Subject: Self-charging hexacopter with ground station

Hello,

We build survey and inspection drones to order, mostly one at a time for single customers. Several now want an industrial hexacopter that lands on its station, charges without a plug and flies again with nobody on site. We expect about 20 sets a year.

It has to hover for 6 minutes with 0.3 kg spare beyond its equipment, take 500 W by wireless charging and be ready again in half an hour. It lands by satellite, so it must charge when it comes down up to 50 mm off in any direction. Ready to fly with the spare load, it may weigh 8.5 kg. Our transport case allows 1.1 m over the blade tips and 500 mm of height. Allow for a hard landing at three times its weight. The motors must not start during a charge.

The pad stays outdoors all year. Keep it within 360 mm square and 50 mm high. People will step on it, so reckon with 100 kg. Our mains cabinet feeds it 50 V at 200 kHz, up to 12 A. Sites lay plastic pallet tiles around it, 255 mm square and 37 mm high, which you may use.

The aircraft carries our lidar (65 mm square, 66 mm high, 265 g, four M3 threads at 36 x 48 mm, hung dome down), a 100 x 79 mm computer and two 28 mm square camera modules. Each camera is set by hand between straight down and level.

This is a mid-priced product: customers pay for reliability, but not for show. We have a general workshop for metal, wood and plastics, including printing, and regular suppliers for moulding, casting, coating and circuit boards. We do no composite work ourselves.

Regards,
Head of production

---

## What flight and landing ask for

At the 8.5 kg limit the aircraft weighs 83 N, so each of six rotors holds 13.9 N in a hover. A landing at three times the weight is 250 N: 125 N on each skid, or all of it on one skid if it touches first. The pad has its own case, a 1,000 N heel.

The charge sets the battery. At 20 A and 25 V, half an hour has to put back what a flight takes and leave time for the current to taper off.

## Six rotors inside 1.1 metres

I use 310 mm propellers on a 340 mm radius. The span is 2 x 340 + 310 = 990 mm, with 30 mm between neighbouring tips. Propellers of 381 mm with a 20 mm tip gap would need a 401 mm radius and span 1,183 mm, which is too wide. Propellers of 254 mm fit easily, but hover power rises by about 310/254 = 1.22, and flight time falls to about 5.4 minutes.

The motor is a bought 4010 outrunner, driving directly on its own bearings. It gives 21 N at 9,000 rpm for its rated 0.35 N m. A hover at the mass limit needs 0.35 x 13.9/21 = 0.23 N m. On a full battery each rotor pulls 26 N, 156 N in all, or 1.9 times the heaviest weight.

The arms do not fold. The aircraft lives on its station, and a hinge would only add play.

## Holding the arms

Each arm is a 20 mm carbon tube with a 1.5 mm wall, bought cut and drilled. It sits in two milled aluminium clamps at radii 78 and 118 mm, between two 2 mm aluminium plates 30 mm apart. At the outer clamp the bending is 26 N x 222 mm = 5.8 N m. Over the tube's 375 mm³ section modulus that is 15 MPa. A 3 mm dowel in the inner saddle sets reach and roll, and its hole lies where the bending has nearly run out.

Carbon sheet would be lighter for the plates, but the maker does not work it. Aluminium 6061 with cut windows is ordinary laser work.

The motor mounts are solid ASA halves. A hollow spigot on the upper half stands in a hole in the tube. It stops the mount from turning or sliding, and lets the three motor leads in.

## Bringing the coil down to the pad

The coils must be close. The computer box ends 150 mm above the pad, and a 78 mm high receiver fixed under it would leave a gap of 72 mm, one and a half times the receiver coil's 48 mm radius. So the receiver hangs from a brace between the legs, with 20 mm between its case and the pad.

The skids stand on the site's pallets and not on the pad. Their track is 536 mm, so a pad to land on would far exceed 360 mm. The pallets also fix the gap and keep landing loads off the ferrite.

The pad coil reaches 95 mm radius. A receiver coil 50 mm off centre reaches 98 mm, so it stays almost wholly inside the pad coil's outline.

Inside the receiver are coil, ferrite, a 1 mm aluminium shield and the charger board. A finned sink stands on the board under a 40 mm fan.

## A pad that can be stepped on

Under the 4 mm ASA cover lie, from the floor up, a 12 mm ABS deck, 5 mm ferrite tiles and a 4 mm grooved former that holds the coil. The cover bends 1 mm and then rests on the former, whose ribs carry the load past the wire. A 50 mm square heel gives 1,000/2,500 = 0.4 MPa, or about 1 MPa on ribs 2 mm wide at 5 mm pitch. The deck is plastic because metal there would take eddy currents. A foam gasket, squeezed from 3 to 2 mm, runs inside all the cover screws.

## Legs, brace and skids

The legs lean 26°, which puts the skids 157 mm outside the leg brackets. Without a brace each bracket would carry 125 N x 157 mm = 20 N m. With the brace 216 mm below the plate, a pull of 125 x 157/216 = 91 N takes that moment instead.

That holds when both skids land together. With all 250 N on one skid, the brace can only share the moment between the two brackets, 250 N x 157 mm / 2 = 20 N m each. Over the 270 mm³ that a dowel hole leaves of the leg's section, that is 73 MPa, and about three times as much at the hole's edge. A landing on one cap alone adds 250 N x 167 mm = 42 N m fore and aft. Both must be checked against the tube's strength, then by a drop test. Bonded dowels set the fittings' places on legs and brace, and printed clamps hold them. Only the rubber caps touch down; the tees stay 2 mm clear.

## Battery, computer and sensors

The battery is a 22.2 V, 7 Ah pack that accepts 21 A. A flight uses 80% of it, and 5.6 Ah at 20 A is 17 minutes, which leaves 13 for the taper. A 10 Ah pack would leave six and add about 0.4 kg.

The pack is strapped on a tray under the frame, with the computer box below it and a camera at each end. The cameras tilt from 13° behind straight down to well above level, and a pivot bolt clamps them. The lidar hangs on the brace beside the receiver.

## Making twenty a year

At 20 sets no mould pays. The landing gear's clamps, the boxes, hangers and canopy are printed in PA12 powder, which needs no supports, so pockets and hollow runners cost nothing extra. The motor mounts are filament printed. Centre plates, tray and shield are laser cut; the pad's cover, deck and former are routed from sheet. Posts and pad bars are sawn and drilled in jigs. Motors, propellers, carbon tubes, the receiver coil and electronic units are bought; the three circuit boards are made to our own layout.

## Wiring

Battery current passes a keyed plug and a 200 A sensor to a distribution board between the plates, with a fused branch and an XT60 plug for each speed controller. Motor leads run inside the arms. Cord grips under the lower plate keep a pull off the solder joints. The charge leads climb the left leg to their own plug. The flight controller reads the current sensor and refuses to arm while it shows a charge.

## Assembly and service

The lower plate comes first, with its board, speed controllers and saddles. Tray, landing gear and arms follow, then the upper plate, battery, canopy and propellers. The arm clamps have their own sunk bolts, so the upper plate comes off and leaves the arms held. Four screws free the canopy, and the antenna lead is long enough to lay it aside.

## Against the brief

Not yet in the model are the charger board's block on arming and the changes to pallet, pad bars and camera view named below.

- **Span and height:** met, 990 mm of 1,100 and 452 mm of 500.
- **Mass:** to be weighed. The whole set is budgeted at 11 kg, but the aircraft runs over its 6 kg share. I expect about 7.4 kg with the spare load, under 8.5.
- **Hover:** to be tested. At an estimated 51 A, 5.6 Ah lasts 6.6 minutes.
- **500 W and half an hour:** to be tested. The cabinet's 600 W allows 17% loss, and the 200 kHz figures are calculated only.
- **50 mm landing error:** met as drawn for standing on the pallets. The front caps touch down as far as 167 mm ahead of centre, or 167 + 50 = 217 mm at full forward error, and the front left pallet ends at 223 mm. The 6 mm left are gone with 1.3° of heading error, so this pallet must be laid further forward. If it ended at 203 mm, that cap, which touches from 159 to 167 mm, would start to overhang after 36 mm and slip off after 44 mm. The pad is laid centred under the receiver, because a pad 12 mm off would add that much to the error. Charging at full offset is to be tested.
- **Hard landing:** to be tested. The leg tubes' strength is not yet set against their stress, and a landing on one cap and the nylon fittings are unproven. The fittings' stress must be worked out first.
- **No start during a charge:** missed near the end of the taper, where the current is too small for a 200 A sensor to tell from none, so the motors could start. Before release the charger board must also block arming until the charge ends. The board's output for this, and a lead with its own plug from there to the flight controller, have still to be worked out and tested.
- **Pad size:** met, 308 x 320 x 42 mm within 360 x 360 x 50.
- **Step and weather:** to be tested, since ferrite is brittle. The tiles' bending between feet 100 mm apart has to be calculated before that. The pad's bars are ABS, which sunlight embrittles, and must become ASA.
- **Lidar, computer, cameras:** met for fit and tilt: lidar holes at 36 x 48 mm, 129 x 196 mm inside the computer's box, 28.5 mm camera seats, and 0 to 90° within the tilt. The receiver hides about 90° of the lidar's view to the left. The buyer has still to say whether that will do; if not, the lidar has to move. The balance and thermistor leads cross the rear camera's view when it looks straight down, and must be led round it.
- **Price:** not costed; a set's parts and hours are still to be added up.

design.py (build123d, millimetres) builds the pieces and their assembly, and ends with product, the parts list, where each made piece names the folder of its shop programs. Part 1 of 3:

FILE: design.py
"""Industrial hexacopter with a 500 W wireless charger, landed on its pad and pallets."""

import math

from build123d import *


# ---------------------------------------------------------------- sizes: fasteners and tubes
M3_CLEAR, M3_INSERT, M3_POCKET, M3_HEAD, NUT_H = 3.4, 4, 5.8, 6.2, 4
M3_SINK, M4_CLEAR, M4_SINK = 6.72, 4.5, 8.96
INSERT_LEN, PILOT_HOLE = 5, 2.3  # heat-set insert; hole for a 2.9 thread-forming screw
M3_WASHER, M3_WASHER_T = (7, 3.2), 0.5
BIG_DOWEL, SMALL_DOWEL, ROOT_DOWEL = (4, 30), (3, 20), (3, 8)  # they place and clock the fittings on their tubes
TUBE_PLAY, PRINT_PLAY = 0.1, 0.3  # round a dowel: in a drilled tube, in a printed seat
BIG_TUBE, SMALL_TUBE, TUBE_WALL = 20, 16, 1.5
SLIT = 0.6  # between the halves of every clamp
BIG_BOLTS, SMALL_BOLTS = 27, 23  # bolt spacing across a big and a small tube

# ---------------------------------------------------------------- sizes: rotors and arms
MOTOR_R, ARM_Z = 340, 388
ARM_ANGLES = [-90 - 60 * i for i in range(6)]  # rotor 1 faces front; odd rotors turn clockwise
BLADE_ANGLES = [173, 137, 95, 26, 86, 100]
ARM_START, ARM_LEN = 67, 255
CLAMP_H = 15  # half the height of a motor mount and of a root clamp
MOUNT_IN, MOUNT_OUT, MOUNT_W, MOUNT_NOSE_R, MOUNT_LOWER_H, MOUNT_SEAT = 50, 18, 35, 10, 14, 6
MOUNT_BOLTS = [(x, s * BIG_BOLTS / 2) for x in (-44, -27) for s in (-1, 1)]
LEAD_X, LEAD_HOLE, ARM_HOLE = -31, 9, 12  # the phase leads drop into the tube through a spigot of the mount, which keys it
PHASE_WIRE, SUPPLY_WIRE = 2.8, 3.5  # outside diameters of 1.5 and 2.5 mm2
ROOT_RADII, ROOT_W, ROOT_T, ROOT_SEAT, ROOT_POCKET = (78, 118), 36, 10, 11.8, 6

# The motor, a catalogue 4010 outrunner, from the mount's top face.
MOTOR_D, BASE_FOOT_D, BASE_CONE_H, BASE_H, BASE_GROOVE = 46, 36, 5, 8, 0.8
MOTOR_PCD = 25  # 4 x M3, the usual face of a 40-size motor
MOTOR_SCREWS = [(MOTOR_PCD / 2 * math.cos(a), MOTOR_PCD / 2 * math.sin(a)) for a in (math.radians(45 + 90 * i) for i in range(4))]
SPIGOT_D, SPIGOT_H = 13, 1
TOWER_D, TOWER_TOP, SHOULDER_D = 14, 23, 17
BASE_VENTS, BASE_VENT_D = [(15, 0), (0, 15), (0, -15)], 7
NOTCH_W, NOTCH_Z, NOTCH_R = 9, 4, 11
STATOR_D, STATOR_Z, STATOR_H, SLOTS, POLES = 40, 11, 10, 18, 24
RING_Z, RING_TOP, RING_BORE = 8.6, 22.5, 44
BELL_LIP, BELL_LIP_BORE, BELL_RIM_TOP, BELL_TOP, BELL_TOP_D = 1.3, 42, 24.5, 32, 22
BELL_ROOF_Z, BELL_ROOF_D, BELL_EAVE_Z = 26, 18, 23.6
SPOKES, SPOKE_W, WINDOW_IN, WINDOW_OUT, WINDOW_R, FIRST_WINDOW = 7, 4, 11.5, 20, 1.7, 90
SHAFT_D, SHAFT_TO, COLLAR_D, COLLAR_H, RUNNING_GAP = 4, 36.5, 7, 3, 0.05
PROP_D, PROP_HUB_D, PROP_HUB_H, PROP_SCREWS, PROP_HOLE = 310, 18, 5, 12, 3.2  # hub: 4 mm pilot, 2 x M3 at 12
BLADE = [(6, 13, 0, 4), (14, 14, 6, 3.8), (25, 22, 19, 3), (42, 31, 22, 2.8), (70, 29, 17.5, 2.4),
         (100, 24, 12.5, 1.9), (130, 17, 10, 1.4), (148, 10, 8.5, 1), (PROP_D / 2, 4, 8, 0.7)]  # radius, chord, twist, thickness; pitch 140
TIP_RISE = 5
WASHER_D, WASHER_T, WASHER_EDGE = 21, 2.5, 0.5

# ---------------------------------------------------------------- sizes: centre frame, all of it
PLATE_T, PLATE_X, PLATE_Y, PLATE_DIAGONAL = 2, 155, 138, 213
DECK_Z, ROOF_Z = ARM_Z - CLAMP_H, ARM_Z + CLAMP_H  # the inner faces of the two plates
BELLY_Z, TOP_Z = DECK_Z - PLATE_T, ROOF_Z + PLATE_T
POSTS = [(sx * 71, sy * 105) for sx in (1, -1) for sy in (-1, 1)]
HOLDER_X, HOLDER_STUDS = 146, (-22, 52)
STANDOFFS = POSTS + [(s * HOLDER_X, y) for s in (1, -1) for y in HOLDER_STUDS]
BUNDLE_AT, BUNDLE_HOLE = (-62, -121), (24, 15)
SWITCH_AT, SWITCH_BUSH = (97, 97), 8
CORNER_WINDOW = [(128, 36), (139, 36), (139, 62), (113, 88), (104, 79)]
RAIL_SCREW = (35, 131)
DAMPERS, DAMPER_D, DAMPER_H = [(sx * 28, sy * 44) for sx in (1, -1) for sy in (1, -1)], 8, 8
FC_PLATE, FC_SIZE = (70, 104), (45, 95, 17)
FC_Z = TOP_Z + DAMPER_H + PLATE_T
ESC_R, ESC_SIZE = 100, (40, 20, 7)
MODULE_R, MODULE_SIZE = 98, (24, 44, 12)
BOARD_T, BOARD_HOLE, SPACER_H = 1.6, 3.2, 4
BATTERY_HOLE, CHARGE_HOLE, INLET_HOLE = 5.2, 3, 2.4  # soldered wires of 10, 4 and 2.5 mm2
XH_PITCH, BALANCE_WIRES = 2.5, range(-3, 4)
XT60, XT60_PITCH = (16, 8), 7.2  # across the housing; between the contacts
PDB_FLATS, PDB_SOCKET_R, PDB_NOSE_R, ESC_PLUG_LEN = 92, 37, 52.5, 10  # the XT60 sockets' pins and noses; what stands out of a mated plug
PDB_HOLES = [(sx * 37, sy * 21.5) for sx in (1, -1) for sy in (1, -1)]
PDB_BATTERY, PDB_CHARGE = [(-9, 6), (9, 6)], [(-8, -11), (8, -11)]  # plus, minus
PDB_TAPS = [(0, 27), (0, -27)]  # sockets for the 5 V and the 12 V regulator
PDB_Z = DECK_Z + SPACER_H
BATTERY_WIRE, CHARGE_WIRE, CHARGE_PAIR = 6.5, 4, 5  # outside diameters, and the spacing of the charge leads
GRIP, GRIP_DROP, GRIP_CAP, GRIP_BOLTS, GRIP_SQUEEZE = (42, 9), 16, 6, 32, 0.4  # the cord grips under the lower plate
GRIPS = [Pos(0, 62), Pos(-56, PDB_CHARGE[0][1]) * Rot(0, 0, 90)]  # battery leads, charge leads

# ---------------------------------------------------------------- sizes: canopy
CANOPY_X, CANOPY_Y, CANOPY_DIAGONAL, CANOPY_Z, CANOPY_WALL = 160, 143, 220, 350, 1.5
CANOPY_CORNER_R, CANOPY_EDGE_R = 14, 9
CROWN = [(0, 120), (40, 118), (75, 111), (105, 97), (132, 89), (170, 93)]  # x, height over the skirt's edge
HOOD = [(24, 42, -0.8), (18.5, 27, 1.6), (15, 16, 6)]  # half width, rise over the arm, stand-off from the wall
ARM_SLOT = 23
CANOPY_SCREW_X, CANOPY_SCREW_Z = 57.5, 366
CROWN_SEAT_D, CROWN_SEAT_H, PUCK_D, PUCK_NECK_D, PUCK_SCREWS = 34, 4.5, 68, 26, 17
PUCK_Z = CANOPY_Z + CROWN[0][1] + 2
CANOPY_LEDGE = (14, 3, 4)  # rests on a rail, over each screw
CANOPY_KEY, CANOPY_KEY_X, CANOPY_KEY_Z = (3, 8, 45), 45, 385  # a rib on the rear wall that passes a notch in the upper plate
PUCK_PEG, PUCK_PEG_Y = (3, 2), -9  # the compass fits one way only

# ---------------------------------------------------------------- sizes: landing gear
PALLET, PALLET_H, PALLET_DECK, PALLET_LEG = 255, 37, 11, 27
PALLET_LEGS = [(107 * i, 107 * j) for i in (-1, 0, 1) for j in (-1, 0, 1) if i or j]
CAP_D, CAP_END, CAP_BORE = 24, 4, 15.5  # stretched onto the skid
SKID_X, SKID_Z, SKID_LEN = 268, PALLET_H + CAP_D / 2, 330
LEG_ANGLE, LEG_START, LEG_LEN = 26, 10, 320
BRACE_Z, BRACE_LEN = 155, 380
LEG_TAN, LEG_COS = math.tan(math.radians(LEG_ANGLE)), math.cos(math.radians(LEG_ANGLE))
HIP_X, KNEE_X = (SKID_X - (z - SKID_Z) * LEG_TAN for z in (BELLY_Z, BRACE_Z))  # the leg's axis at the plate and at the brace
BLOCK_W, BLOCK_T, BLOCK_SEAT = 36, 14, 10  # a clamp half: width, thickness, floor of its bolt pockets
HIP_LEN, HIP_BOLTS_AT = 75, (-69, -49)
HIP_FLANGE, HIP_FLANGE_BOLTS, HIP_FLANGE_Y = (50, 27, 6), 28, 21
KNEE_FROM, KNEE_TO, KNEE_BOLTS_AT = -11, 30, (-5.5, 24)
KNEE_REACH, KNEE_H, KNEE_PIN_X, KNEE_SLIT_X = 45, 32, -33.5, -23.5
TEE_T, TEE_SEAT, TEE_W, TEE_H, SLEEVE_LEN, SLEEVE_TOP, SLEEVE_R = 12.5, 8, 40, 40, 76, 12, 11
TEE_BOLTS = [(s * 14.5, h) for s in (-1, 1) for h in (14, 33)]
TEE_BLEND, TEE_CLEAR = 3, 2  # between sleeve and socket; over the pallet
SKID_BOLTS = [(s * 29, 0) for s in (-1, 1)]  # through sleeve and skid
TEE_DOWEL_AT, KNEE_DOWEL_AT, HIP_DOWEL_AT = 23.5, 9, -59  # along the leg, between each fitting's bolts
LEG_DOWELS = (TEE_DOWEL_AT, (BRACE_Z - SKID_Z) / LEG_COS + KNEE_DOWEL_AT, (BELLY_Z - SKID_Z) / LEG_COS + HIP_DOWEL_AT)  # from the skid's axis

# ---------------------------------------------------------------- sizes: tray, battery, computer, cameras, radios
TRAY_Z, TRAY_BASE, TRAY = 263, (152, 220, 2), (131, 220, 3)
POST, POST_THREAD, POST_LEN = 10, 10, BELLY_Z - TRAY_Z - TRAY_BASE[2]
TRAY_TOP = TRAY_Z + TRAY_BASE[2] + TRAY[2]
STRAP_X, STRAP_Y, STRAP_SLOT, STRAP_W, STRAP_T = 37, 50, (11, 34), 20, 1.2
GUIDE, GUIDE_Y = (10, 170, 3), 12
TRAY_SCREW = ((TRAY[0] - GUIDE[0]) / 2, 62)
TRAY_SCREWS = [(sx * TRAY_SCREW[0], sy * TRAY_SCREW[1]) for sx in (1, -1) for sy in (1, -1)]
BATTERY, BATTERY_R, BATTERY_Y, MAT_T = (50, 170, 52), 3, 13, 2
MAT, PROBE = (44, 138), (20, 14, MAT_T)  # the battery lies on the mat and on a thermistor
TRAY_TIE_AT, TRAY_TIE_DROP = (60, -103), 22
LID_Z, LID, LID_WALL_H = 231, (160, 210, 4), 27
RUNNER_X, RUNNER_W, RUNNER_LEN = 55, 28, 144
BOX_Z, BOX, BOX_NOTCH, BOX_FLANGE, WALL = 192, (133, 200, 39), 11, 7, 2
BOX_SCREWS = [(sx * (BOX[0] - BOX_NOTCH) / 2, sy * (BOX[1] - BOX_NOTCH) / 2) for sx in (1, -1) for sy in (1, -1)]
COMPUTER, COMPUTER_Y, COMPUTER_Z = (100, 79), 12, BOX_Z + 7
COMPUTER_HOLES = [(sx * 46, sy * 29) for sx in (1, -1) for sy in (1, -1)]
CAMERA_TILT, CAMERA_SCREW_X, CAMERA_SCREW_Z, CAMERA_PIVOT = 28, 5.2, 204, (-10, -10)  # pivot: from the bracket's screws
CAMERA, CAMERA_BACK_Z, CAMERA_BACK_T, CAMERA_LUG, CAMERA_EAR = (45, 38, 21), -7, 4, 8, 6
CAMERA_RANGE = (-13.5, 134.5)  # from straight down, until its back meets the box or the bracket
CAMERA_SCREWS = [(sx * 20, sy * 16.5) for sx in (1, -1) for sy in (1, -1)]
CAMERA_BOARD = 28
LIDAR_WINDOW, LIDAR_WIRE, ANCHOR_Y, ANCHOR_SLOT_Z = (42, 17), 4.5, -86, 12  # x and height in the box
SIDE_X, SIDE_T, SIDE_Y, SIDE_Z = 166, 4, (-30, 76), (287, 385)
RADIO, RADIO_Y, RADIO_Z = (19, 46, 66), 52, 275
RADIO_WINDOW, RADIO_WINDOW_AT, RADIO_PORT_X = (16, 9), (63, 14), 35  # y and height in the box's sides

# ---------------------------------------------------------------- sizes: receiver and lidar
PAD_TOP, CHARGE_GAP = 42, 20
RX_X, RX_Z, RX, RX_NOTCH, RX_FLANGE, RX_LID_T = -17.5, PAD_TOP + CHARGE_GAP, (124, 112, 59), 12.5, 4, 5
RX_TOP = RX_Z + RX[2] + RX_LID_T
RX_SCREWS = [(sx * (RX[0] - RX_NOTCH) / 2, sy * (RX[1] - RX_NOTCH) / 2) for sx in (1, -1) for sy in (1, -1)]
VENTS, VENT_PITCH, VENT, VENT_Z = 9, 10.4, (36, 4.4), 34
FAN, FAN_H, FAN_Y, FAN_HOLES, COWL, COWL_Y = 40, 10, 12, 32, (51, 66, 14), 3
HANGER_X, HANGER_W, HANGER_T, HANGER_SEAT, HANGER_FOOT_Y, HANGER_FOOT_T = 55.5, 12, 12, 8, 30, 5
LITZ, TAIL_R = 2.5, 4  # 630 strands of 0.071, half the skin depth at 200 kHz
RX_COIL = (22, 3.2, 8, 31)  # inner radius, pitch, turns, tail
RX_FERRITE_D, RX_FERRITE_T, SHIELD_T, RX_SPACER = 100, 2, 1, 22
SHIELD_Z = WALL + LITZ + RX_FERRITE_T
RX_BOARD, RX_BOARD_Z = (116, 80), SHIELD_Z + SHIELD_T + RX_SPACER
RX_POSTS = [(sx * 54, sy * 35) for sx in (1, -1) for sy in (1, -1)]
RX_OUT, RX_OUT_Z, RX_WAY = [(50, -23.5), (50, -15)], 45, (18, 10)  # plus, minus; their plug passes the way
RX_WAY_Y = (RX_OUT[0][1] + RX_OUT[1][1]) / 2
RX_DRAINS, RX_DRAIN_D = [(sx * 42, sy * 52) for sx in (1, -1) for sy in (1, -1)], 4
RX_BENCH = [(18.5, 16), (-8, -28)]  # plus, minus: pads that feed the converter on the test bench
RX_FAN_PLUG, RX_BALANCE_PLUG, RX_PROBE_PLUG = (-34, 34), (-VENT_PITCH, 34), (6, 34)
SINK, SINK_X, SINK_BASE, SINK_FINS, SINK_FIN, SINK_SCREW_Y, SINK_PAD = (56, 56, 24), 14, 4, 10, 1.2, 23, 0.5
LIDAR_X, LIDAR_TOP, LIDAR, LIDAR_BODY_H, LIDAR_RING, LIDAR_DOME_D = 100.5, 131, 65, 32, (52, 10), 44
LIDAR_HOLES = [(sx * 18, sy * 24) for sx in (1, -1) for sy in (1, -1)]  # 4 x M3 at 36 x 48
LIDAR_PLATE_T, LIDAR_STEM, LIDAR_CAP_H, LIDAR_CAP_SEAT, LIDAR_SOCKET_Z = 4.5, (12, 32), 13, 10.5, -15

# ---------------------------------------------------------------- sizes: ground station
PAD, PAD_AT, PAD_TURN = (308, 320), (RX_X, 0), -1.3  # centred under the receiver
PAD_COVER_T, PAD_SEAM, PAD_BAR, PAD_FLOOR_T = 4, 2, 20, 2
PAD_GASKET_T, PAD_GASKET_W = 3, 5  # foam, squeezed by a third into the seam
PAD_Z = PAD_TOP - PAD_COVER_T - PAD_SEAM - PAD_BAR  # the floor's upper face
PAD_BAR_X, PAD_BAR_Y = (PAD[0] - PAD_BAR) / 2, (PAD[1] - PAD_BAR) / 2
PAD_SCREWS = [(x, y) for y in (-PAD_BAR_Y, 0, PAD_BAR_Y) for x in (0, -PAD_BAR_X, PAD_BAR_X) if x or y]
EARTH_AT, STUD_HOLE = (-122, -92), 3
PAD_FEET = [(100 * i, 100 * j) for i in (-1, 0, 1) for j in (-1, 0, 1)] + [(sx * 143, sy * 110) for sx in (1, -1) for sy in (1, -1)]  # under the tiles' corners and the frame
PAD_DECK, PAD_DECK_POSTS = (214, 204, 12), [(sx * 80, sy * 60) for sx in (1, -1) for sy in (1, -1)]
TILE, TILE_T, TILE_GAP = 100, 5, 12
PAD_COIL, PAD_TAIL_REACH = (55, 5, 8, 15.5), 112.5  # inner radius, pitch, turns, tail; the tails run out under the turns
FORMER_Z, FORMER_T, GROOVE_W, GROOVE_DEPTH = PAD_DECK[2] + TILE_T, 4, 3, 2.7
TUNER, TUNER_AT, TUNER_INLET = (150, 33), (-10, -122.5), [(-61, -8), (-61, 8)]
TUNER_LINKS, TUNER_SENSOR = [(55, -10), (55, 10)], (-70, 0)  # pads for a link on the test bench; the thermistor's socket
TUNER_HOLES = [(sx * 70, sy * 11.5) for sx in (1, -1) for sy in (1, -1)]
ELBOW_AT, ELBOW, ELBOW_CLAMP_Y, ELBOW_STUDS, ELBOW_EAR_T = (-102, -125), (32, 44, 10.5), -22, 42, 4
ELBOW_ROOM = (28, 19, 8.5)  # where the cores leave the sheaths; it is filled with sealant
STATION_CABLES = [(-6, 8), (6, 5.5)]  # place across the elbow and diameter: supply, thermistor
PALLETS = [(-312, -94, -2.5), (-301, 162, -2.5), (268, -108, 88.7), (274, 148, -1.3), (-38, -304, 2), (-8, 320, -1.3)]  # x, y, turn; they carry the skid caps 50 mm off in any direction

LOW, HIGH = (Align.CENTER, Align.CENTER, Align.MIN), (Align.CENTER, Align.CENTER, Align.MAX)
FLIP, LEAN = Rot(180, 0, 0), Rot(0, 0, LEG_ANGLE)
ALONG_X, ALONG_Y = (0, 90, 0), (90, 0, 0)
CUT = Mode.SUBTRACT


# ================================================================ sketches that several pieces share
def half_section(points):
    """An outline of (radius, z) points, to be revolved about Z."""
    with BuildSketch(Plane.XZ) as section:
        with BuildLine():
            Polyline(*points, close=True)
        make_face()
    return section.sketch


def octagon(half_x, half_y, diagonal, radius):
    with BuildSketch() as plan:
        Rectangle(2 * half_x, 2 * half_y)
        chamfer(plan.vertices(), half_x + half_y - diagonal)
        fillet(plan.vertices(), radius)
    return plan.sketch


def notched(size, notch, inset=0, z=0):
    """A box's plan with a square notch at each corner for its screws."""
    with BuildSketch(Plane.XY.offset(z)) as plan:
        Rectangle(size[0] - 2 * inset, size[1] - 2 * (notch + inset))
        Rectangle(size[0] - 2 * (notch + inset), size[1] - 2 * inset)
        fillet(plan.vertices(), 1.5)
    return plan.sketch


def nut_pockets(points, z):
    """Hexagons that trap an M3 nut."""
    with BuildSketch(Plane.XY.offset(z)) as pockets:
        with Locations(*points):
            RegularPolygon(M3_POCKET / 2, 6, major_radius=False)
    return pockets.sketch


def head_pockets(points, z):
    with BuildSketch(Plane.XY.offset(z)) as pockets:
        with Locations(*points):
            Circle(M3_HEAD / 2)
    return pockets.sketch


def across_leg(stations):
    """A pair of bolts at each station along the leaning leg."""
    return [tuple((LEAN * Pos(s * BIG_BOLTS / 2, along)).position)[:2] for along in stations for s in (-1, 1)]


def polar(radius, angle, side=0):
    return tuple((Rot(0, 0, angle) * Pos(radius, side)).position)[:2]


def coil_tails(coil):
    inner, pitch, turns, _ = coil
    return [(-inner, TAIL_R), (-inner - turns * pitch, -TAIL_R)]


HIP_BOLTS = across_leg(HIP_BOLTS_AT)
KNEE_BOLTS = across_leg(KNEE_BOLTS_AT) + [(KNEE_PIN_X, k * SMALL_BOLTS / 2) for k in (-1, 0, 1)]
HANGER_BOLTS = LIDAR_CLAMP = [(0, s * SMALL_BOLTS / 2) for s in (-1, 1)]
HANGER_PLACES = [RX_X - HANGER_X, RX_X + HANGER_X]
ROOT_BOLTS = [polar(r, a, s * BIG_BOLTS / 2) for a in ARM_ANGLES for r in ROOT_RADII for s in (-1, 1)]
GRIP_HOLES = [tuple((grip * Pos(s * GRIP_BOLTS / 2, 0)).position)[:2] for grip in GRIPS for s in (-1, 1)]
ROOT_CENTRES = [polar(r, a) for a in ARM_ANGLES for r in ROOT_RADII]
FLANGE_BOLTS = [(sx * (HIP_X + k * HIP_FLANGE_BOLTS / 2), sy * HIP_FLANGE_Y) for sx in (1, -1) for k in (-1, 1) for sy in (-1, 1)]
RAIL_SCREWS = [(sx * RAIL_SCREW[0], sy * RAIL_SCREW[1]) for sy in (-1, 1) for sx in (-1, 1)]
TUNER_STUDS = [(x + TUNER_AT[0], y + TUNER_AT[1]) for x, y in TUNER_HOLES]
ELBOW_BOLTS = [(ELBOW_AT[0] + s * ELBOW_STUDS / 2, ELBOW_AT[1] + ELBOW_CLAMP_Y) for s in (-1, 1)]
PAD_TAILS = [(s * TAIL_R - TUNER_AT[0], -PAD_TAIL_REACH - TUNER_AT[1]) for s in (1, -1)]  # on the tuning board: inner, outer


# ================================================================ standard parts
def make_cap_screw(d, length):
    head = {2: 3.8, 3: 5.5}[d]
    with BuildPart() as screw:
        Cylinder(head / 2, d, align=LOW)
        Cylinder(d / 2, length, align=HIGH)
        with BuildSketch(Plane.XY.offset(d)):
            RegularPolygon(0.4 * d, 6, major_radius=False)
        extrude(amount=-0.55 * d, mode=CUT)
    return screw.part


def make_button_screw(d, length):
    head, high = 1.9 * d, 0.55 * d
    with BuildPart() as screw:
        revolve(half_section([(0, -length), (d / 2, -length), (d / 2, 0), (head / 2, 0), (head / 2, 0.15 * high), (0.38 * head, 0.65 * high), (0.23 * head, high), (0, high)]), Axis.Z)
        with BuildSketch(Plane.XY.offset(high)):
            RegularPolygon(d / 3, 6, major_radius=False)
        extrude(amount=-0.6 * high, mode=CUT)
    return screw.part


def make_countersunk_screw(d, length):
    head = 2.24 * d
    with BuildPart() as screw:
        revolve(half_section([(0, -length), (d / 2, -length), (d / 2, (d - head) / 2), (head / 2, 0), (0, 0)]), Axis.Z)
        with BuildSketch():
            RegularPolygon(d / 3, 6, major_radius=False)
        extrude(amount=-0.44 * d, mode=CUT)
    return screw.part


def make_tapping_screw(length):
    with BuildPart() as screw:
        revolve(half_section([(0, -length), (0.3, -length), (1.45, 2.3 - length), (1.45, 0), (2.75, 0), (2.75, 1.4), (1.8, 2.4), (0, 2.4)]), Axis.Z)
    return screw.part


def make_dowel(d, length):
    with BuildPart() as dowel:
        Cylinder(d / 2, length, align=LOW)
        chamfer(dowel.edges().filter_by(GeomType.CIRCLE), d / 10)
    return dowel.part


def make_lock_nut():
    with BuildPart() as nut:
        with BuildSketch():
            RegularPolygon(2.75, 6, major_radius=False)
        extrude(amount=2.4)
        Cylinder(2.6, NUT_H, align=LOW)
        Hole(1.5)
    return nut.part


def make_thin_nut(d, flats, high):
    with BuildPart() as nut:
        with BuildSketch():
            RegularPolygon(flats / 2, 6, major_radius=False)
            Circle(d / 2, mode=CUT)
        extrude(amount=high)
    return nut.part


def make_insert(d, length):
    with BuildPart() as insert:
        Cylinder((d + 1) / 2, length, align=HIGH)
        Hole(d / 2)
    return insert.part


def make_standoff(length, stud):
    """Hexagon M3 standoff: tapped at the top, with a stud below or tapped through."""
    with BuildPart() as standoff:
        with BuildSketch():
            RegularPolygon(2.75, 6, major_radius=False)
        extrude(amount=length)
        if stud:
            Cylinder(1.5, stud, align=HIGH)
        with Locations((0, 0, length)):
            Hole(1.5, 10 if stud else None)
    return standoff.part


def make_spacer(outside, bore, high):
    with BuildPart() as spacer:
        Cylinder(outside / 2, high, align=LOW)
        Hole(bore / 2)
    return spacer.part


def make_stud(length):
    """Self-clinching M3 stud; its head lies flush in the sheet's far face."""
    with BuildPart() as stud:
        Cylinder(STUD_HOLE / 2, length, align=LOW)
    return stud.part


def make_foot(d, high):
    with BuildPart() as foot:
        Cone(0.42 * d, d / 2, high, align=HIGH)
    return foot.part


def make_grommet():
    """Lines an oval hole in a plate that lies on z = 0."""
    with BuildPart() as grommet:
        for z, high, grow, mode in ((-1.5, 1.5, 3, Mode.ADD), (0, PLATE_T, 0, Mode.ADD), (PLATE_T, 1.5, 3, Mode.ADD), (-1.5, PLATE_T + 3, -2.6, CUT)):
            with BuildSketch(Plane.XY.offset(z)):
                SlotOverall(*[size + grow for size in BUNDLE_HOLE])
            extrude(amount=high, mode=mode)
    return grommet.part


# ================================================================ rotor drive
def lead_notch():
    """The way out of the motor's base for the phase leads."""
    with BuildSketch() as notch:
        with Locations((-NOTCH_R - 10, 0)):
            RectangleRounded(20, NOTCH_W, 3)
    return notch.sketch


def make_motor_base():
    r, groove_z = MOTOR_D / 2, (BASE_CONE_H + BASE_H - BASE_GROOVE) / 2
    groove = [(r, groove_z), (r - BASE_GROOVE, groove_z), (r - BASE_GROOVE, groove_z + BASE_GROOVE), (r, groove_z + BASE_GROOVE)]
    with BuildPart() as base:
        revolve(half_section([(0, -SPIGOT_H), (SPIGOT_D / 2, -SPIGOT_H), (SPIGOT_D / 2, 0), (BASE_FOOT_D / 2, 0), (r, BASE_CONE_H), *groove, (r, BASE_H),
                              (SHOULDER_D / 2, BASE_H), (SHOULDER_D / 2, STATOR_Z), (TOWER_D / 2, STATOR_Z), (TOWER_D / 2, TOWER_TOP), (0, TOWER_TOP)]), Axis.Z)
        Hole(SHAFT_D / 2 + RUNNING_GAP)
        with Locations(*MOTOR_SCREWS):
            Hole(1.5)
        with Locations(*BASE_VENTS):
            Hole(BASE_VENT_D / 2)
        extrude(Pos(0, 0, NOTCH_Z) * lead_notch(), BASE_H - NOTCH_Z, mode=CUT)
    return base.part


def make_stator():
    with BuildPart() as stator:
        with BuildSketch():
            Circle(STATOR_D / 2)
            Circle(STATOR_D / 2 - 1.3, mode=CUT)
            with PolarLocations(STATOR_D / 2 - 1, SLOTS, 180 / SLOTS):
                Rectangle(3, 1.6, mode=CUT)
            with PolarLocations(15, SLOTS):
                Rectangle(8.4, 2)
            Circle(11.5)
            Circle(TOWER_D / 2, mode=CUT)
        extrude(amount=STATOR_H)
        with BuildSketch(Plane.YZ.offset(12.5)):  # one tooth's winding
            with Locations((0, STATOR_H / 2)):
                SlotOverall(STATOR_H + 4, 4, rotation=90)
        winding = extrude(amount=5.8, mode=Mode.PRIVATE)
        with PolarLocations(0, SLOTS):
            add(winding)
        with Locations((-14.5, 0, -1)):  # sleeve over the lead joints
            Box(4, NOTCH_W - 1, 5, align=HIGH)
    return stator.part


def make_magnet_ring():
    with BuildPart() as ring:
        with BuildSketch():
            Circle(MOTOR_D / 2)
            Circle(RING_BORE / 2, mode=CUT)
        extrude(amount=RING_TOP - RING_Z)
        with BuildSketch(Plane.XY.offset(STATOR_Z - RING_Z)):
            with PolarLocations(STATOR_D / 2 + 1.3, POLES):
                Rectangle(1.8, 4.2)
        extrude(amount=STATOR_H)
    return ring.part


def bell_window():
    """One of the bell's windows, centred on +x."""
    half = math.pi / SPOKES
    apex = SPOKE_W / 2 / math.sin(half)
    with BuildSketch() as window:
        Circle(WINDOW_OUT)
        Circle(WINDOW_IN, mode=CUT)
        Polygon((apex, 0), (apex + 30, -30 * math.tan(half)), (apex + 30, 30 * math.tan(half)), align=None, mode=Mode.INTERSECT)
        fillet(window.vertices().filter_by(lambda v: abs(v.Y) > 1), WINDOW_R)
    return window.sketch


def make_bell():
    """The motor's turning part, with its shaft."""
    lip_z, lip_r = RING_TOP - BELL_LIP, RING_BORE / 2
    with BuildPart() as bell:
        revolve(half_section([(0, BELL_ROOF_Z), (BELL_ROOF_D / 2, BELL_ROOF_Z), (BELL_LIP_BORE / 2, BELL_EAVE_Z), (BELL_LIP_BORE / 2, lip_z), (lip_r, lip_z), (lip_r, RING_TOP),
                              (MOTOR_D / 2, RING_TOP), (MOTOR_D / 2, BELL_RIM_TOP), (BELL_TOP_D / 2, BELL_TOP), (0, BELL_TOP)]), Axis.Z)
        with BuildSketch():
            with PolarLocations(0, SPOKES, FIRST_WINDOW):
                add(bell_window())
        extrude(amount=BELL_TOP, mode=CUT)
        with Locations((-PROP_SCREWS / 2, 0), (PROP_SCREWS / 2, 0)):
            Hole(1.5)
        with Locations((0, 0, -SPIGOT_H - RUNNING_GAP)):
            Cylinder(SHAFT_D / 2, SHAFT_TO + SPIGOT_H, align=LOW)
            Cylinder(COLLAR_D / 2, COLLAR_H, align=HIGH)
        with Locations((0, 0, TOWER_TOP + RUNNING_GAP)):
            Cylinder(COLLAR_D / 2, COLLAR_H, align=LOW)
    return bell.part


def blade_section(radius, chord, twist, thick):
    """A cambered section whose leading edge faces +y."""
    nose, tail, camber = 0.35 * chord, -0.65 * chord, 0.03 * chord * (twist > 6)
    with BuildSketch(Plane.YZ.offset(radius)) as section:
        with BuildLine(mode=Mode.PRIVATE) as outline:
            for side in (1, -1):
                Spline((nose, 0), (0.27 * chord, camber / 2 + side * 0.35 * thick), (0, camber + side * thick / 2), (-0.35 * chord, 0.7 * camber + side * 0.33 * thick), (tail, 0))
        with Locations(Pos(0, PROP_HUB_H / 2 + TIP_RISE * (2 * radius / PROP_D) ** 2) * Rot(0, 0, twist)):
            add(Face(outline.wire()))
    return section.sketch.face()


def make_propeller_ccw():
    with BuildPart() as propeller:
        blade = loft([blade_section(*row) for row in BLADE], mode=Mode.PRIVATE)
        with PolarLocations(0, 2):
            add(blade)
        Cylinder(PROP_HUB_D / 2, PROP_HUB_H, align=LOW)
        Hole((SHAFT_D + RUNNING_GAP) / 2)
        with Locations((-PROP_SCREWS / 2, 0), (PROP_SCREWS / 2, 0)):
            Hole(PROP_HOLE / 2)
    return propeller.part


def make_propeller_cw():
    return mirror(make_propeller_ccw(), Plane.XZ)


def make_propeller_washer():
    with BuildPart() as washer:
        Cylinder(WASHER_D / 2, WASHER_T, align=LOW)
        chamfer(washer.edges().sort_by(Axis.Z)[-1], WASHER_EDGE)
        with Locations((-PROP_SCREWS / 2, 0), (PROP_SCREWS / 2, 0)):
            Hole(PROP_HOLE / 2)
    return washer.part


# ================================================================ arms
def tube(d, length):
    """Carbon tube along x from 0."""
    with BuildPart() as stock:
        with BuildSketch(Plane.YZ):
            Circle(d / 2)
            Circle(d / 2 - TUBE_WALL, mode=CUT)
        extrude(amount=length)
    return stock.part


def make_arm():
    with BuildPart() as arm:
        add(tube(BIG_TUBE, ARM_LEN))
        with Locations((MOTOR_R + LEAD_X - ARM_START, 0)):
            Cylinder(ARM_HOLE / 2, BIG_TUBE, align=LOW, mode=CUT)
        with Locations((ROOT_RADII[0] - ARM_START, 0)):
            Cylinder((ROOT_DOWEL[0] + TUBE_PLAY) / 2, BIG_TUBE, align=HIGH, mode=CUT)
    return arm.part


def mount_half(side, high):
    """The block above (1) or below (-1) the tube; the motor's axis is at the origin."""
    with BuildPart() as half:
        with BuildSketch(Plane.XY.offset(side * SLIT / 2)) as plan:
            with Locations(((MOUNT_OUT - MOUNT_IN) / 2, 0)):
                Rectangle(MOUNT_IN + MOUNT_OUT, MOUNT_W)
            fillet(plan.vertices().group_by(Axis.X)[-1], MOUNT_NOSE_R)
            fillet(plan.vertices().group_by(Axis.X)[0], 1.5)
        extrude(amount=side * (high - SLIT / 2))
        with Locations((ARM_START + ARM_LEN - MOTOR_R, 0)):
            Cylinder(BIG_TUBE / 2, MOUNT_IN, rotation=ALONG_X, align=HIGH, mode=CUT)
        with Locations(*MOUNT_BOLTS):
            Hole(M3_CLEAR / 2)
    return half.part


def make_mount_upper():
    """Its spigot stands in the tube's hole, so that the mount can neither roll nor slide off."""
    with BuildPart() as spigot:
        Cylinder((ARM_HOLE - 2 * TUBE_PLAY) / 2, CLAMP_H, align=LOW)
        Cylinder(BIG_TUBE / 2 - TUBE_WALL, 2 * ARM_HOLE, rotation=ALONG_X, mode=CUT)
    with BuildPart() as mount:
        add(mount_half(1, CLAMP_H))
        Hole(SPIGOT_D / 2 + 0.15)
        with Locations((LEAD_X, 0)):
            add(spigot.part)
            Hole(LEAD_HOLE / 2)
        with Locations(*[Pos(x, y) * FLIP for x, y in MOTOR_SCREWS]):
            CounterBoreHole(M3_CLEAR / 2, M3_WASHER[0] / 2 + PRINT_PLAY, CLAMP_H - MOUNT_SEAT)
    return mount.part


def make_mount_lower():
    with BuildPart() as mount:
        add(mount_half(-1, MOUNT_LOWER_H))
        with BuildSketch():  # lightening pocket
            RectangleRounded(28, 27, 7)
        extrude(amount=3 - MOUNT_LOWER_H, mode=CUT)
    return mount.part


def root_clamp_outline():
    with BuildSketch() as outline:
        with Locations((0, (CLAMP_H + SLIT / 2) / 2)):
            Rectangle(ROOT_W, CLAMP_H - SLIT / 2)
        chamfer(outline.vertices(), 0.5)
        Circle(BIG_TUBE / 2, mode=CUT)
    return outline.sketch


def root_clamp(hole):
    with BuildPart() as clamp:
        extrude(root_clamp_outline(), ROOT_T / 2, both=True)
        with Locations((-BIG_BOLTS / 2, 0), (BIG_BOLTS / 2, 0)):
            Cylinder(hole / 2, 3 * CLAMP_H, rotation=ALONG_Y, mode=CUT)
    return clamp.part


def make_root_saddle():
    """Tapped M3 right through: screwed to the lower plate from below, and drawn shut from above. The inner one's dowel sets the arm's reach and roll."""
    with BuildPart() as saddle:
        add(root_clamp(3))
        Cylinder(ROOT_DOWEL[0] / 2, CLAMP_H, rotation=ALONG_Y, align=HIGH, mode=CUT)
    return saddle.part


def make_root_cap():
    """Its bolts are sunk, so that the upper plate comes off and leaves the arms clamped."""
    with BuildPart() as cap:
        add(root_clamp(M3_CLEAR))
        with Locations(*[(x, ROOT_SEAT) for x, _ in pair(BIG_BOLTS)]):
            Cylinder(ROOT_POCKET / 2, CLAMP_H, rotation=ALONG_Y, align=HIGH, mode=CUT)
        Cylinder(1.5, CLAMP_H, rotation=ALONG_Y, align=HIGH, mode=CUT)
    return cap.part


# ================================================================ centre frame
def centre_plate():
    """What the two plates share: outline, standoff holes, cable way, corner windows."""
    with BuildSketch() as plan:
        add(octagon(PLATE_X, PLATE_Y, PLATE_DIAGONAL, 10))
        with Locations(*STANDOFFS):
            Circle(M3_CLEAR / 2, mode=CUT)
        with Locations(BUNDLE_AT):
            SlotOverall(*BUNDLE_HOLE, mode=CUT)
        with BuildSketch(mode=Mode.PRIVATE) as window:
            Polygon(*CORNER_WINDOW, align=None)
            fillet(window.vertices(), 3)
            mirror(about=Plane.XZ)
            mirror(about=Plane.YZ)
        add(window.sketch, mode=CUT)
    return plan.sketch


def make_lower_plate():
    with BuildPart() as plate:
        with BuildSketch():
            add(centre_plate())
            with Locations(*ROOT_BOLTS, *FLANGE_BOLTS, *RAIL_SCREWS, *PDB_HOLES, *GRIP_HOLES):
                Circle(M3_CLEAR / 2, mode=CUT)
            with Locations(SWITCH_AT):
                Circle(SWITCH_BUSH / 2 + 0.2, mode=CUT)
            with PolarLocations(sum(ROOT_RADII) / 2, 6, 30):
                RectangleRounded(22, 34, 6, mode=CUT)
            Circle(24, mode=CUT)
            with PolarLocations(62, 5, -120, 300):  # a finger reaches the plugs
                Circle(12, mode=CUT)
            with Locations(*[Rot(0, 0, a + s * 12) * Pos(104, 0) for a in (60, 120, 240, 300) for s in (-1, 1)]):
                SlotOverall(38, 10, mode=CUT)
        extrude(amount=PLATE_T)
    return plate.part


def make_upper_plate():
    with BuildPart() as plate:
        with BuildSketch():
            add(centre_plate())
            with Locations(*ROOT_CENTRES, *DAMPERS, *FLANGE_BOLTS):  # a key reaches the leg brackets' bolts
                Circle(M3_CLEAR / 2, mode=CUT)
            with Locations(*ROOT_BOLTS):  # an arm is changed without lifting this plate
                Circle(ROOT_POCKET / 2, mode=CUT)
            with PolarLocations(90, 6):  # cooling and access over the speed controllers and their plugs
                RectangleRounded(60, 32, 10, mode=CUT)
            with PolarLocations(60, 6, 30):
                RectangleRounded(16, 26, 6, mode=CUT)
            RectangleRounded(80, 68, 20, mode=CUT)
            with Locations((CANOPY_KEY_X, CANOPY_Y - CANOPY_WALL)):
                RectangleRounded(CANOPY_KEY[0] + 2, 2 * CANOPY_KEY[1] + 2, 1, mode=CUT)
        extrude(amount=PLATE_T)
    return plate.part


def make_controller_plate():
    with BuildPart() as plate:
        with BuildSketch():
            RectangleRounded(*FC_PLATE, 7)
            RectangleRounded(24, 60, 6, mode=CUT)
            with Locations(*DAMPERS):
                Circle(M3_CLEAR / 2, mode=CUT)
        extrude(amount=PLATE_T)
    return plate.part


def make_damper():
    with BuildPart() as damper:
        Cylinder(DAMPER_D / 2, DAMPER_H, align=LOW)
        Cylinder(1.5, 6.5, align=HIGH)
        with Locations((0, 0, DAMPER_H)):
            Hole(1.5, 5)
    return damper.part


def make_distribution_board():
    with BuildPart() as board:
        with BuildSketch():
            RegularPolygon(PDB_FLATS / 2, 6, major_radius=False, rotation=30)
            for places, d in ((PDB_HOLES, BOARD_HOLE), (PDB_BATTERY, BATTERY_HOLE), (PDB_CHARGE, CHARGE_HOLE)):
                with Locations(*places):
                    Circle(d / 2, mode=CUT)
        extrude(amount=BOARD_T)
    return board.part


def cord_grip_half(high):
    """Lies on z = 0, with half bores for the battery leads and for the charge leads, and its bolt holes."""
    with BuildPart() as half:
        with BuildSketch():
            RectangleRounded(*GRIP, 2)
            with GridLocations(GRIP_BOLTS, 1, 2, 1):
                Circle(M3_CLEAR / 2, mode=CUT)
        extrude(amount=high)
        for spacing, wire in ((2 * PDB_BATTERY[1][0], BATTERY_WIRE), (CHARGE_PAIR, CHARGE_WIRE)):
            with GridLocations(spacing, 1, 2, 1):
                Cylinder((wire - GRIP_SQUEEZE) / 2, GRIP[1], rotation=ALONG_Y, mode=CUT)
    return half.part


def make_cord_grip():
    """Keeps a pull on the plugs off the distribution board's solder joints."""
    return cord_grip_half(GRIP_DROP)


def make_cord_grip_cap():
    with BuildPart() as cap:
        add(cord_grip_half(GRIP_CAP))
        extrude(nut_pockets(pair(GRIP_BOLTS), GRIP_CAP / 2), GRIP_CAP, mode=CUT)
    return cap.part


def cased_unit(size, radius=3, edge=1):
    """A bought unit in a plain case, standing on z = 0."""
    with BuildPart() as unit:
        with BuildSketch():
            RectangleRounded(size[0], size[1], radius)
        extrude(amount=size[2])
        chamfer(unit.edges().group_by(Axis.Z)[-1], edge)
    return unit.part


def make_speed_controller():
    with BuildPart() as esc:
        add(cased_unit(ESC_SIZE))
        with Locations((-10, 0, ESC_SIZE[2])), GridLocations(1, 3.6, 1, 5):  # cooling ribs
            Box(12, 1.8, 2, align=HIGH, mode=CUT)
    return esc.part


def make_module():
    return cased_unit(MODULE_SIZE)


def make_flight_controller():
    with BuildPart() as controller:
        add(cased_unit(FC_SIZE, 4))
        with Locations((0, 0, FC_SIZE[2])):
            add(cased_unit((38, 38, 14), 3, 2))
            with GridLocations(13, 64, 3, 2):  # sockets
                Box(10, 5, 3, align=HIGH, mode=CUT)
    return controller.part


def make_current_sensor():
    with BuildPart() as sensor:
        Box(18, 24, 25, align=HIGH)
        with Locations((0, 0, -GRIP_DROP)):
            Cylinder(4.5, 24, rotation=ALONG_Y, mode=CUT)
    return sensor.part


def make_arming_switch():
    """The origin is on the shoulder behind its threaded bush."""
    with BuildPart() as switch:
        revolve(half_section([(0, -12), (5.5, -12), (5.5, 0), (SWITCH_BUSH / 2, 0), (SWITCH_BUSH / 2, 8), (2.5, 8), (2.5, 12), (0, 12)]), Axis.Z)
        with Locations((-2, 0, -12), (2, 0, -12)):
            Box(2, 0.6, 5, align=HIGH)
    return switch.part


# ================================================================ canopy
def canopy_body(inset):
    """The eight-sided hull under its bell-shaped roof, smaller all round by inset."""
    crown = [(x, h - inset) for x, h in CROWN]
    with BuildPart() as hull:
        extrude(Pos(0, 0, -20 - inset) * octagon(CANOPY_X - inset, CANOPY_Y - inset, CANOPY_DIAGONAL - inset * math.sqrt(2), CANOPY_CORNER_R - inset), 170)
        with BuildSketch(Plane.XZ.offset(-CANOPY_Y - 10)):
            with BuildLine():
                roof = Spline(*[(-x, h) for x, h in crown[:0:-1]], *crown)
                Polyline(roof @ 1, (crown[-1][0], 160), (-crown[-1][0], 160), roof @ 0)
            make_face()
        extrude(amount=2 * CANOPY_Y + 20, mode=CUT)
        fillet(hull.faces().sort_by(Axis.Z)[-1].edges(), CANOPY_EDGE_R - inset)
    return hull.part


def hood_sections(arm_angle, inset):
    """Arches that swell out of the wall round one arm."""
    front = arm_angle % 180 == 90
    facing = arm_angle if front else 45 + 90 * math.floor(arm_angle / 90)
    wall = CANOPY_Y if front else CANOPY_DIAGONAL / math.sqrt(2)
    aside = (wall + HOOD[-1][2] / 2) * math.tan(math.radians(arm_angle - facing))
    sections = []
    for half, rise, out in HOOD:
        with BuildSketch(Plane(Rot(0, 0, facing) * Pos(wall + out - inset, aside, ARM_Z - CANOPY_Z) * Plane.YZ.location)) as arch:
            with BuildLine():
                top = EllipticalCenterArc((0, 0), half - inset, rise - inset, start_angle=0, arc_size=180)
                Polyline(top @ 1, (inset - half, -50), (half - inset, -50), top @ 0)
            make_face()
        sections.append(arch.sketch.face())
    return sections


def make_canopy():
    seat_z, wall = PUCK_Z - CANOPY_Z, CANOPY_Y - CANOPY_WALL
    with BuildPart() as room:
        add(canopy_body(CANOPY_WALL))
        add([loft(hood_sections(angle, CANOPY_WALL + 0.2), mode=Mode.PRIVATE) for angle in ARM_ANGLES])
    with BuildPart() as canopy:
        add(canopy_body(0))
        add([loft(hood_sections(angle, 0), mode=Mode.PRIVATE) for angle in ARM_ANGLES])
        add(room.part, mode=CUT)
        with BuildSketch(*[Plane(Rot(0, 0, angle) * Pos(120, 0, ARM_Z - CANOPY_Z) * Plane.YZ.location) for angle in ARM_ANGLES]):
            SlotCenterPoint((0, -30), (0, 0), ARM_SLOT)
        extrude(amount=70, mode=CUT)
        Box(3 * CANOPY_X, 3 * CANOPY_Y, 40, align=HIGH, mode=CUT)  # the skirt's edge
        with Locations((0, 0, seat_z)):  # seat for the antenna
            Cylinder(CROWN_SEAT_D / 2, CROWN_SEAT_H, align=HIGH)
            Hole(3.5, 6)
            with GridLocations(PUCK_SCREWS, 1, 2, 1):
                Hole(M3_CLEAR / 2, 6)
            with Locations((0, PUCK_PEG_Y)):
                Cylinder(PUCK_PEG[0] / 2, PUCK_PEG[1], align=LOW)
        with Locations((0, 0, BELLY_Z - CANOPY_Z)), GridLocations(2 * CANOPY_SCREW_X, 2 * (wall - CANOPY_LEDGE[1] / 2), 2, 2):
            Box(*CANOPY_LEDGE, align=LOW)
        with Locations((CANOPY_KEY_X, wall - CANOPY_KEY[1] / 2, CANOPY_KEY_Z - CANOPY_Z)):
            Box(*CANOPY_KEY, align=LOW)
        with Locations((0, 0, CANOPY_SCREW_Z - CANOPY_Z)), GridLocations(2 * CANOPY_SCREW_X, 1, 2, 1):
            Cylinder(M3_CLEAR / 2, 2 * CANOPY_Y + 2, rotation=ALONG_Y, mode=CUT)
    return canopy.part


def make_canopy_rail():
    """Hangs under the lower plate's edge and takes the canopy's screws."""
    face = CANOPY_Y - CANOPY_WALL
    with BuildPart() as rail:
        with BuildSketch():
            with Locations((0, 4.5)):
                RectangleRounded(2 * CANOPY_SCREW_X + 10, 9, 2)
            with Locations((0, face - RAIL_SCREW[1])), GridLocations(2 * RAIL_SCREW[0], 1, 2, 1):
                Circle(5)
        extrude(amount=-10)
        with Locations((0, face - RAIL_SCREW[1])), GridLocations(2 * RAIL_SCREW[0], 1, 2, 1):
            Hole(M3_INSERT / 2, 8)
        with Locations((0, 0, CANOPY_SCREW_Z - BELLY_Z)), GridLocations(2 * CANOPY_SCREW_X, 1, 2, 1):
            Cylinder(M3_INSERT / 2, 20, rotation=ALONG_Y, mode=CUT)
    return rail.part


def make_satellite_antenna():
    r = PUCK_D / 2
    with BuildPart() as puck:
        revolve(half_section([(0, 0), (PUCK_NECK_D / 2, 0), (PUCK_NECK_D / 2, 4), (r - 2, 5.5), (r, 7.5), (r, 13), (r - 1, 14), (r - 8, 16.5), (0, 17)]), Axis.Z)
        with Locations(FLIP), GridLocations(PUCK_SCREWS, 1, 2, 1):
            Hole(1.5, 6)
        with Locations((0, PUCK_PEG_Y)):
            Cylinder((PUCK_PEG[0] + PRINT_PLAY) / 2, PUCK_PEG[1] + 1, align=LOW, mode=CUT)
    return puck.part


# ================================================================ landing gear
def make_leg():
    """The tee's dowel lies along the skid, the other two in the plane of legs and brace."""
    with BuildPart() as leg:
        add(tube(BIG_TUBE, LEG_LEN))
        for at, turn in zip(LEG_DOWELS, (ALONG_Y, (0, 0, 0), (0, 0, 0))):
            with Locations((at - LEG_START, 0)):
                Cylinder((BIG_DOWEL[0] + TUBE_PLAY) / 2, 2 * BIG_TUBE, rotation=turn, mode=CUT)
    return leg.part


def make_skid():
    with BuildPart() as skid:
        add(tube(SMALL_TUBE, SKID_LEN))
        with Locations((SKID_LEN / 2, 0)), Locations(*SKID_BOLTS):
            Hole(M3_CLEAR / 2)
    return skid.part


def make_brace():
    with BuildPart() as brace:
        add(tube(SMALL_TUBE, BRACE_LEN))
        with Locations((BRACE_LEN / 2, 0)), GridLocations(2 * (KNEE_X + KNEE_PIN_X), 1, 2, 1):
            Cylinder(M3_CLEAR / 2, 2 * SMALL_TUBE, rotation=ALONG_Y, mode=CUT)
        with Locations(*[Pos(BRACE_LEN / 2 + x, 0) * Rot(*ALONG_Y) for x in HANGER_PLACES], Pos(BRACE_LEN / 2 + LIDAR_X, 0)):
            Cylinder((SMALL_DOWEL[0] + TUBE_PLAY) / 2, 2 * SMALL_TUBE, mode=CUT)
    return brace.part

def dowel_seat(dowel, turn=(0, 0, 0)):
    """The room that a pair of clamp halves leaves for a dowel through their tube."""
    with BuildPart() as seat:
        Cylinder((dowel[0] + PRINT_PLAY) / 2, dowel[1] + 2 * PRINT_PLAY, rotation=turn)
    return seat.part


def leg_bracket(pockets):
    """Half a leg socket; the origin is where the leg's axis meets the lower plate."""
    leg_top = LEG_START + LEG_LEN - (BELLY_Z - SKID_Z) / LEG_COS
    with BuildPart() as bracket:
        with BuildSketch(Plane.XY.offset(SLIT / 2)):
            with Locations(LEAN):
                RectangleRounded(BLOCK_W, 2 * HIP_LEN, 2)
            split(bisect_by=Plane.XZ)
        extrude(amount=BLOCK_T - SLIT / 2)
        with Locations((0, 0, SLIT / 2)):
            Box(HIP_FLANGE[0], HIP_FLANGE[2], HIP_FLANGE[1], align=(Align.CENTER, Align.MAX, Align.MIN))
        with Locations(LEAN * Pos(0, leg_top)):
            Cylinder(BIG_TUBE / 2, HIP_LEN, rotation=ALONG_Y, align=LOW, mode=CUT)
        with Locations(LEAN * Pos(0, leg_top / 2 - 2)):  # lightening pocket
            Box(24, 15, 20, mode=CUT)
        with Locations(LEAN * Pos(0, HIP_DOWEL_AT)):
            add(dowel_seat(BIG_DOWEL, ALONG_X), mode=CUT)
        with Locations(*HIP_BOLTS):
            Hole(M3_CLEAR / 2)
        extrude(pockets(HIP_BOLTS, BLOCK_SEAT), BLOCK_T, mode=CUT)
        with Locations((0, 0, HIP_FLANGE_Y)), GridLocations(HIP_FLANGE_BOLTS, 1, 2, 1):
            Cylinder(M3_CLEAR / 2, 3 * HIP_FLANGE[2], rotation=ALONG_Y, mode=CUT)
    return bracket.part


def make_leg_bracket_front_right():
    return leg_bracket(head_pockets)


def make_leg_bracket_front_left():
    return mirror(leg_bracket(head_pockets), Plane.XY)


def make_leg_bracket_rear_left():
    return leg_bracket(nut_pockets)


def make_leg_bracket_rear_right():
    return mirror(leg_bracket(nut_pockets), Plane.XY)


def brace_clamp(pockets):
    """Half a knee; the origin is where the axes of leg and brace cross."""
    with BuildPart() as clamp:
        with BuildSketch(Plane.XY.offset(SLIT / 2)):
            with Locations(LEAN * Pos(0, (KNEE_FROM + KNEE_TO) / 2)):
                RectangleRounded(BLOCK_W + 1, KNEE_TO - KNEE_FROM, 3)
            with Locations((-KNEE_REACH, 0)):
                RectangleRounded(KNEE_REACH - 9, KNEE_H, 3, align=(Align.MIN, Align.CENTER))
            with Locations((KNEE_SLIT_X, -KNEE_H / 2)):  # lets the two tubes be gripped apart
                SlotOverall(26, 2, rotation=90, mode=CUT)
        extrude(amount=BLOCK_T - SLIT / 2)
        with Locations(LEAN):
            Cylinder(BIG_TUBE / 2, 100, rotation=ALONG_Y, mode=CUT)
        with Locations((BRACE_LEN / 2 - KNEE_X, 0)):
            Cylinder(SMALL_TUBE / 2, KNEE_REACH, rotation=ALONG_X, align=HIGH, mode=CUT)
        with Locations(LEAN * Pos(0, KNEE_DOWEL_AT)):
            add(dowel_seat(BIG_DOWEL, ALONG_X), mode=CUT)
        with Locations(*KNEE_BOLTS):
            Hole(M3_CLEAR / 2)
        extrude(pockets(KNEE_BOLTS, BLOCK_SEAT), BLOCK_T, mode=CUT)
    return clamp.part


def make_brace_clamp_front_right():
    return brace_clamp(head_pockets)


def make_brace_clamp_front_left():
    return mirror(brace_clamp(head_pockets), Plane.XY)


def make_brace_clamp_rear_left():
    return brace_clamp(nut_pockets)


def make_brace_clamp_rear_right():
    return mirror(brace_clamp(nut_pockets), Plane.XY)


def tee_half(hole, pockets):
    """The skid runs along x, the leg along y."""
    with BuildPart() as tee:
        with BuildSketch(Plane.YZ) as sleeve:
            with Locations((-SLEEVE_R, SLIT / 2)):
                Rectangle(SLEEVE_R + SLEEVE_TOP, TEE_T - SLIT / 2, align=Align.MIN)
            fillet(sleeve.vertices().group_by(Axis.Y)[-1].sort_by(Axis.X)[0], SLEEVE_R)
            fillet(sleeve.vertices().group_by(Axis.X)[-1].sort_by(Axis.Y)[-1], 1.5)
            with Locations(Rot(0, 0, 180 - LEG_ANGLE) * Pos(CAP_D / 2 - TEE_CLEAR, 0)):  # level underside, so that only the caps touch down
                Rectangle(SLEEVE_R, 4 * SLEEVE_R, align=(Align.MIN, Align.CENTER), mode=CUT)
        extrude(amount=SLEEVE_LEN / 2, both=True)
        with BuildSketch(Plane.XY.offset(SLIT / 2)) as block:
            with Locations((0, 5)):
                Rectangle(TEE_W, TEE_H - 5, align=(Align.CENTER, Align.MIN))
            fillet(block.vertices().group_by(Axis.Y)[-1], 2.5)
        extrude(amount=TEE_T - SLIT / 2)
        with BuildSketch(Plane.XY.offset(SLIT / 2)):
            with Locations((0, SLEEVE_TOP)):
                Rectangle(TEE_W + 2 * TEE_BLEND, TEE_BLEND, align=(Align.CENTER, Align.MIN))
            with Locations((0, SLEEVE_TOP + TEE_BLEND)), GridLocations(TEE_W + 2 * TEE_BLEND, 1, 2, 1):
                Circle(TEE_BLEND, mode=CUT)
        extrude(amount=TEE_T - 2 - SLIT / 2)
        Cylinder(SMALL_TUBE / 2, SLEEVE_LEN, rotation=ALONG_X, mode=CUT)
        with Locations((0, LEG_START)):
            Cylinder(BIG_TUBE / 2, TEE_H, rotation=ALONG_Y, align=HIGH, mode=CUT)
        with Locations((0, TEE_DOWEL_AT)):
            add(dowel_seat(BIG_DOWEL, ALONG_X), mode=CUT)
        with Locations(*TEE_BOLTS):
            Hole(hole / 2)
        with Locations(*SKID_BOLTS):
            Hole(M3_CLEAR / 2)
        extrude(pockets(SKID_BOLTS, BLOCK_SEAT), TEE_T, mode=CUT)
    return tee.part


def make_tee_outer():
    with BuildPart() as tee:
        add(tee_half(M3_CLEAR, head_pockets))
        extrude(head_pockets(TEE_BOLTS, TEE_SEAT), TEE_T, mode=CUT)
    return tee.part


def make_tee_inner():
    return tee_half(PILOT_HOLE, nut_pockets)


def make_skid_cap():
    r, bore = CAP_D / 2, CAP_BORE / 2
    with BuildPart() as cap:
        revolve(half_section([(1.2, 0), (bore, 0), (bore, -16), (bore + 2, -16), (bore + 2.3, -7), (r, -6), (r, CAP_END - 2), (r - 2, CAP_END), (1.2, CAP_END)]), Axis.Z)
    return cap.part


# ================================================================ tray, battery, computer
def make_post():
    with BuildPart() as post:
        Box(POST, POST, POST_LEN, align=LOW)
        with Locations(Pos(0, 0, POST_LEN), FLIP):
            Hole(1.5, POST_THREAD)
    return post.part


def tray_openings():
    with BuildSketch() as openings:
        with GridLocations(2 * STRAP_X + STRAP_SLOT[0], 2 * STRAP_Y, 2, 2):
            RectangleRounded(*STRAP_SLOT, 1)
    return openings.sketch


def make_tray_base():
    with BuildPart() as base:
        with BuildSketch():
            RectangleRounded(*TRAY_BASE[:2], 1)
            add(tray_openings(), mode=CUT)
            with Locations(*POSTS, *TRAY_SCREWS, TRAY_TIE_AT):
                Circle(M3_CLEAR / 2, mode=CUT)
            RectangleRounded(110, 50, 8, mode=CUT)  # lightening windows
            with GridLocations(1, 174, 1, 2):
                RectangleRounded(110, 24, 8, mode=CUT)
        extrude(amount=TRAY_BASE[2])
    return base.part


def make_battery_tray():
    with BuildPart() as tray:
        with BuildSketch():
            RectangleRounded(*TRAY[:2], 5)
            add(tray_openings(), mode=CUT)
            with Locations(*TRAY_SCREWS, TRAY_TIE_AT):
                Circle(M3_CLEAR / 2, mode=CUT)
        extrude(amount=TRAY[2])
    return tray.part


def make_tray_guide():
    with BuildPart() as guide:
        with Locations((0, GUIDE_Y)):
            Box(*GUIDE, align=HIGH)
        with GridLocations(1, 2 * TRAY_SCREW[1], 1, 2):
            CounterSinkHole(M3_CLEAR / 2, M3_SINK / 2, counter_sink_angle=90)
    return guide.part


def make_battery_mat():
    with BuildPart() as mat:
        with BuildSketch():
            RectangleRounded(*MAT, 4)
        extrude(amount=MAT_T)
    return mat.part


def make_battery_probe():
    return cased_unit(PROBE, 2, 0.5)


def make_battery():
    with BuildPart() as battery:
        Box(*BATTERY, align=LOW)
        fillet(battery.edges(), BATTERY_R)
    return battery.part


def make_battery_bumper():
    with BuildPart() as bumper:
        with BuildSketch():
            RectangleRounded(36, 40, 9)
        extrude(amount=2)
    return bumper.part


def make_strap():
    """Passes under the tray and is drawn tight over the battery's round edges."""
    tray, top, side = TRAY_TOP - TRAY_Z, TRAY_TOP - TRAY_Z + MAT_T + BATTERY[2] - BATTERY_R, BATTERY[0] / 2 - BATTERY_R
    with BuildSketch(Plane.XZ) as inside:
        Polygon((BATTERY_R - STRAP_X, tray), (STRAP_X - BATTERY_R, tray), (side, top), (-side, top), align=None)
        offset(amount=BATTERY_R)
        Rectangle(2 * STRAP_X, tray, align=(Align.CENTER, Align.MIN))
    with BuildPart() as strap:
        with BuildSketch(Plane.XZ):
            add(inside.sketch_local)
            offset(amount=STRAP_T)
            add(inside.sketch_local, mode=CUT)
        extrude(amount=STRAP_W / 2, both=True)
    return strap.part


def make_computer_lid():
    """Closes the computer box and hangs it under the tray by two hollow runners."""
    runner_h = TRAY_Z - LID_Z
    with BuildPart() as lid:
        with BuildSketch(Plane.XZ) as channel:
            RectangleRounded(LID[0], LID_WALL_H, 5, align=(Align.CENTER, Align.MIN))
            with Locations((0, LID[2])):
                RectangleRounded(LID[0] - 6, LID_WALL_H - LID[2] - 3, 2.5, align=(Align.CENTER, Align.MIN), mode=CUT)
            with Locations((0, LID_WALL_H)):
                Rectangle(LID[0] - 18, 10, mode=CUT)
        extrude(amount=LID[1] / 2, both=True)
        with BuildSketch(Plane.XZ):
            with Locations((0, (runner_h + LID[2] - 2) / 2)), GridLocations(2 * RUNNER_X, 1, 2, 1):
                Rectangle(RUNNER_W, runner_h - LID[2] + 2)
                Rectangle(RUNNER_W - 4, runner_h - LID[2] - 2, mode=CUT)
        extrude(amount=RUNNER_LEN / 2, both=True)
        with Locations(*[(x, y, runner_h) for x, y in TRAY_SCREWS]):
            Cylinder(4.5, 7, align=HIGH)
            Hole(M3_INSERT / 2, 8)
        with Locations(*BOX_SCREWS):
            Cylinder(4.5, INSERT_LEN + 1, align=LOW)
            Hole(M3_INSERT / 2)
        with BuildSketch():  # grille over the computer's fan
            with Locations((0, COMPUTER_Y)):
                for radius in (25, 18, 11):
                    Circle(radius)
                    Circle(radius - 4.5, mode=CUT)
                Rectangle(52, 2.5, mode=CUT)
                Rectangle(2.5, 52, mode=CUT)
        extrude(amount=LID[2], mode=CUT)
        with BuildSketch():  # thins the floor inside the box
            RectangleRounded(2 * RUNNER_X - RUNNER_W - 4, BOX[1] - 12, 5)
        extrude(amount=LID[2] - WALL, mode=CUT)
    return lid.part
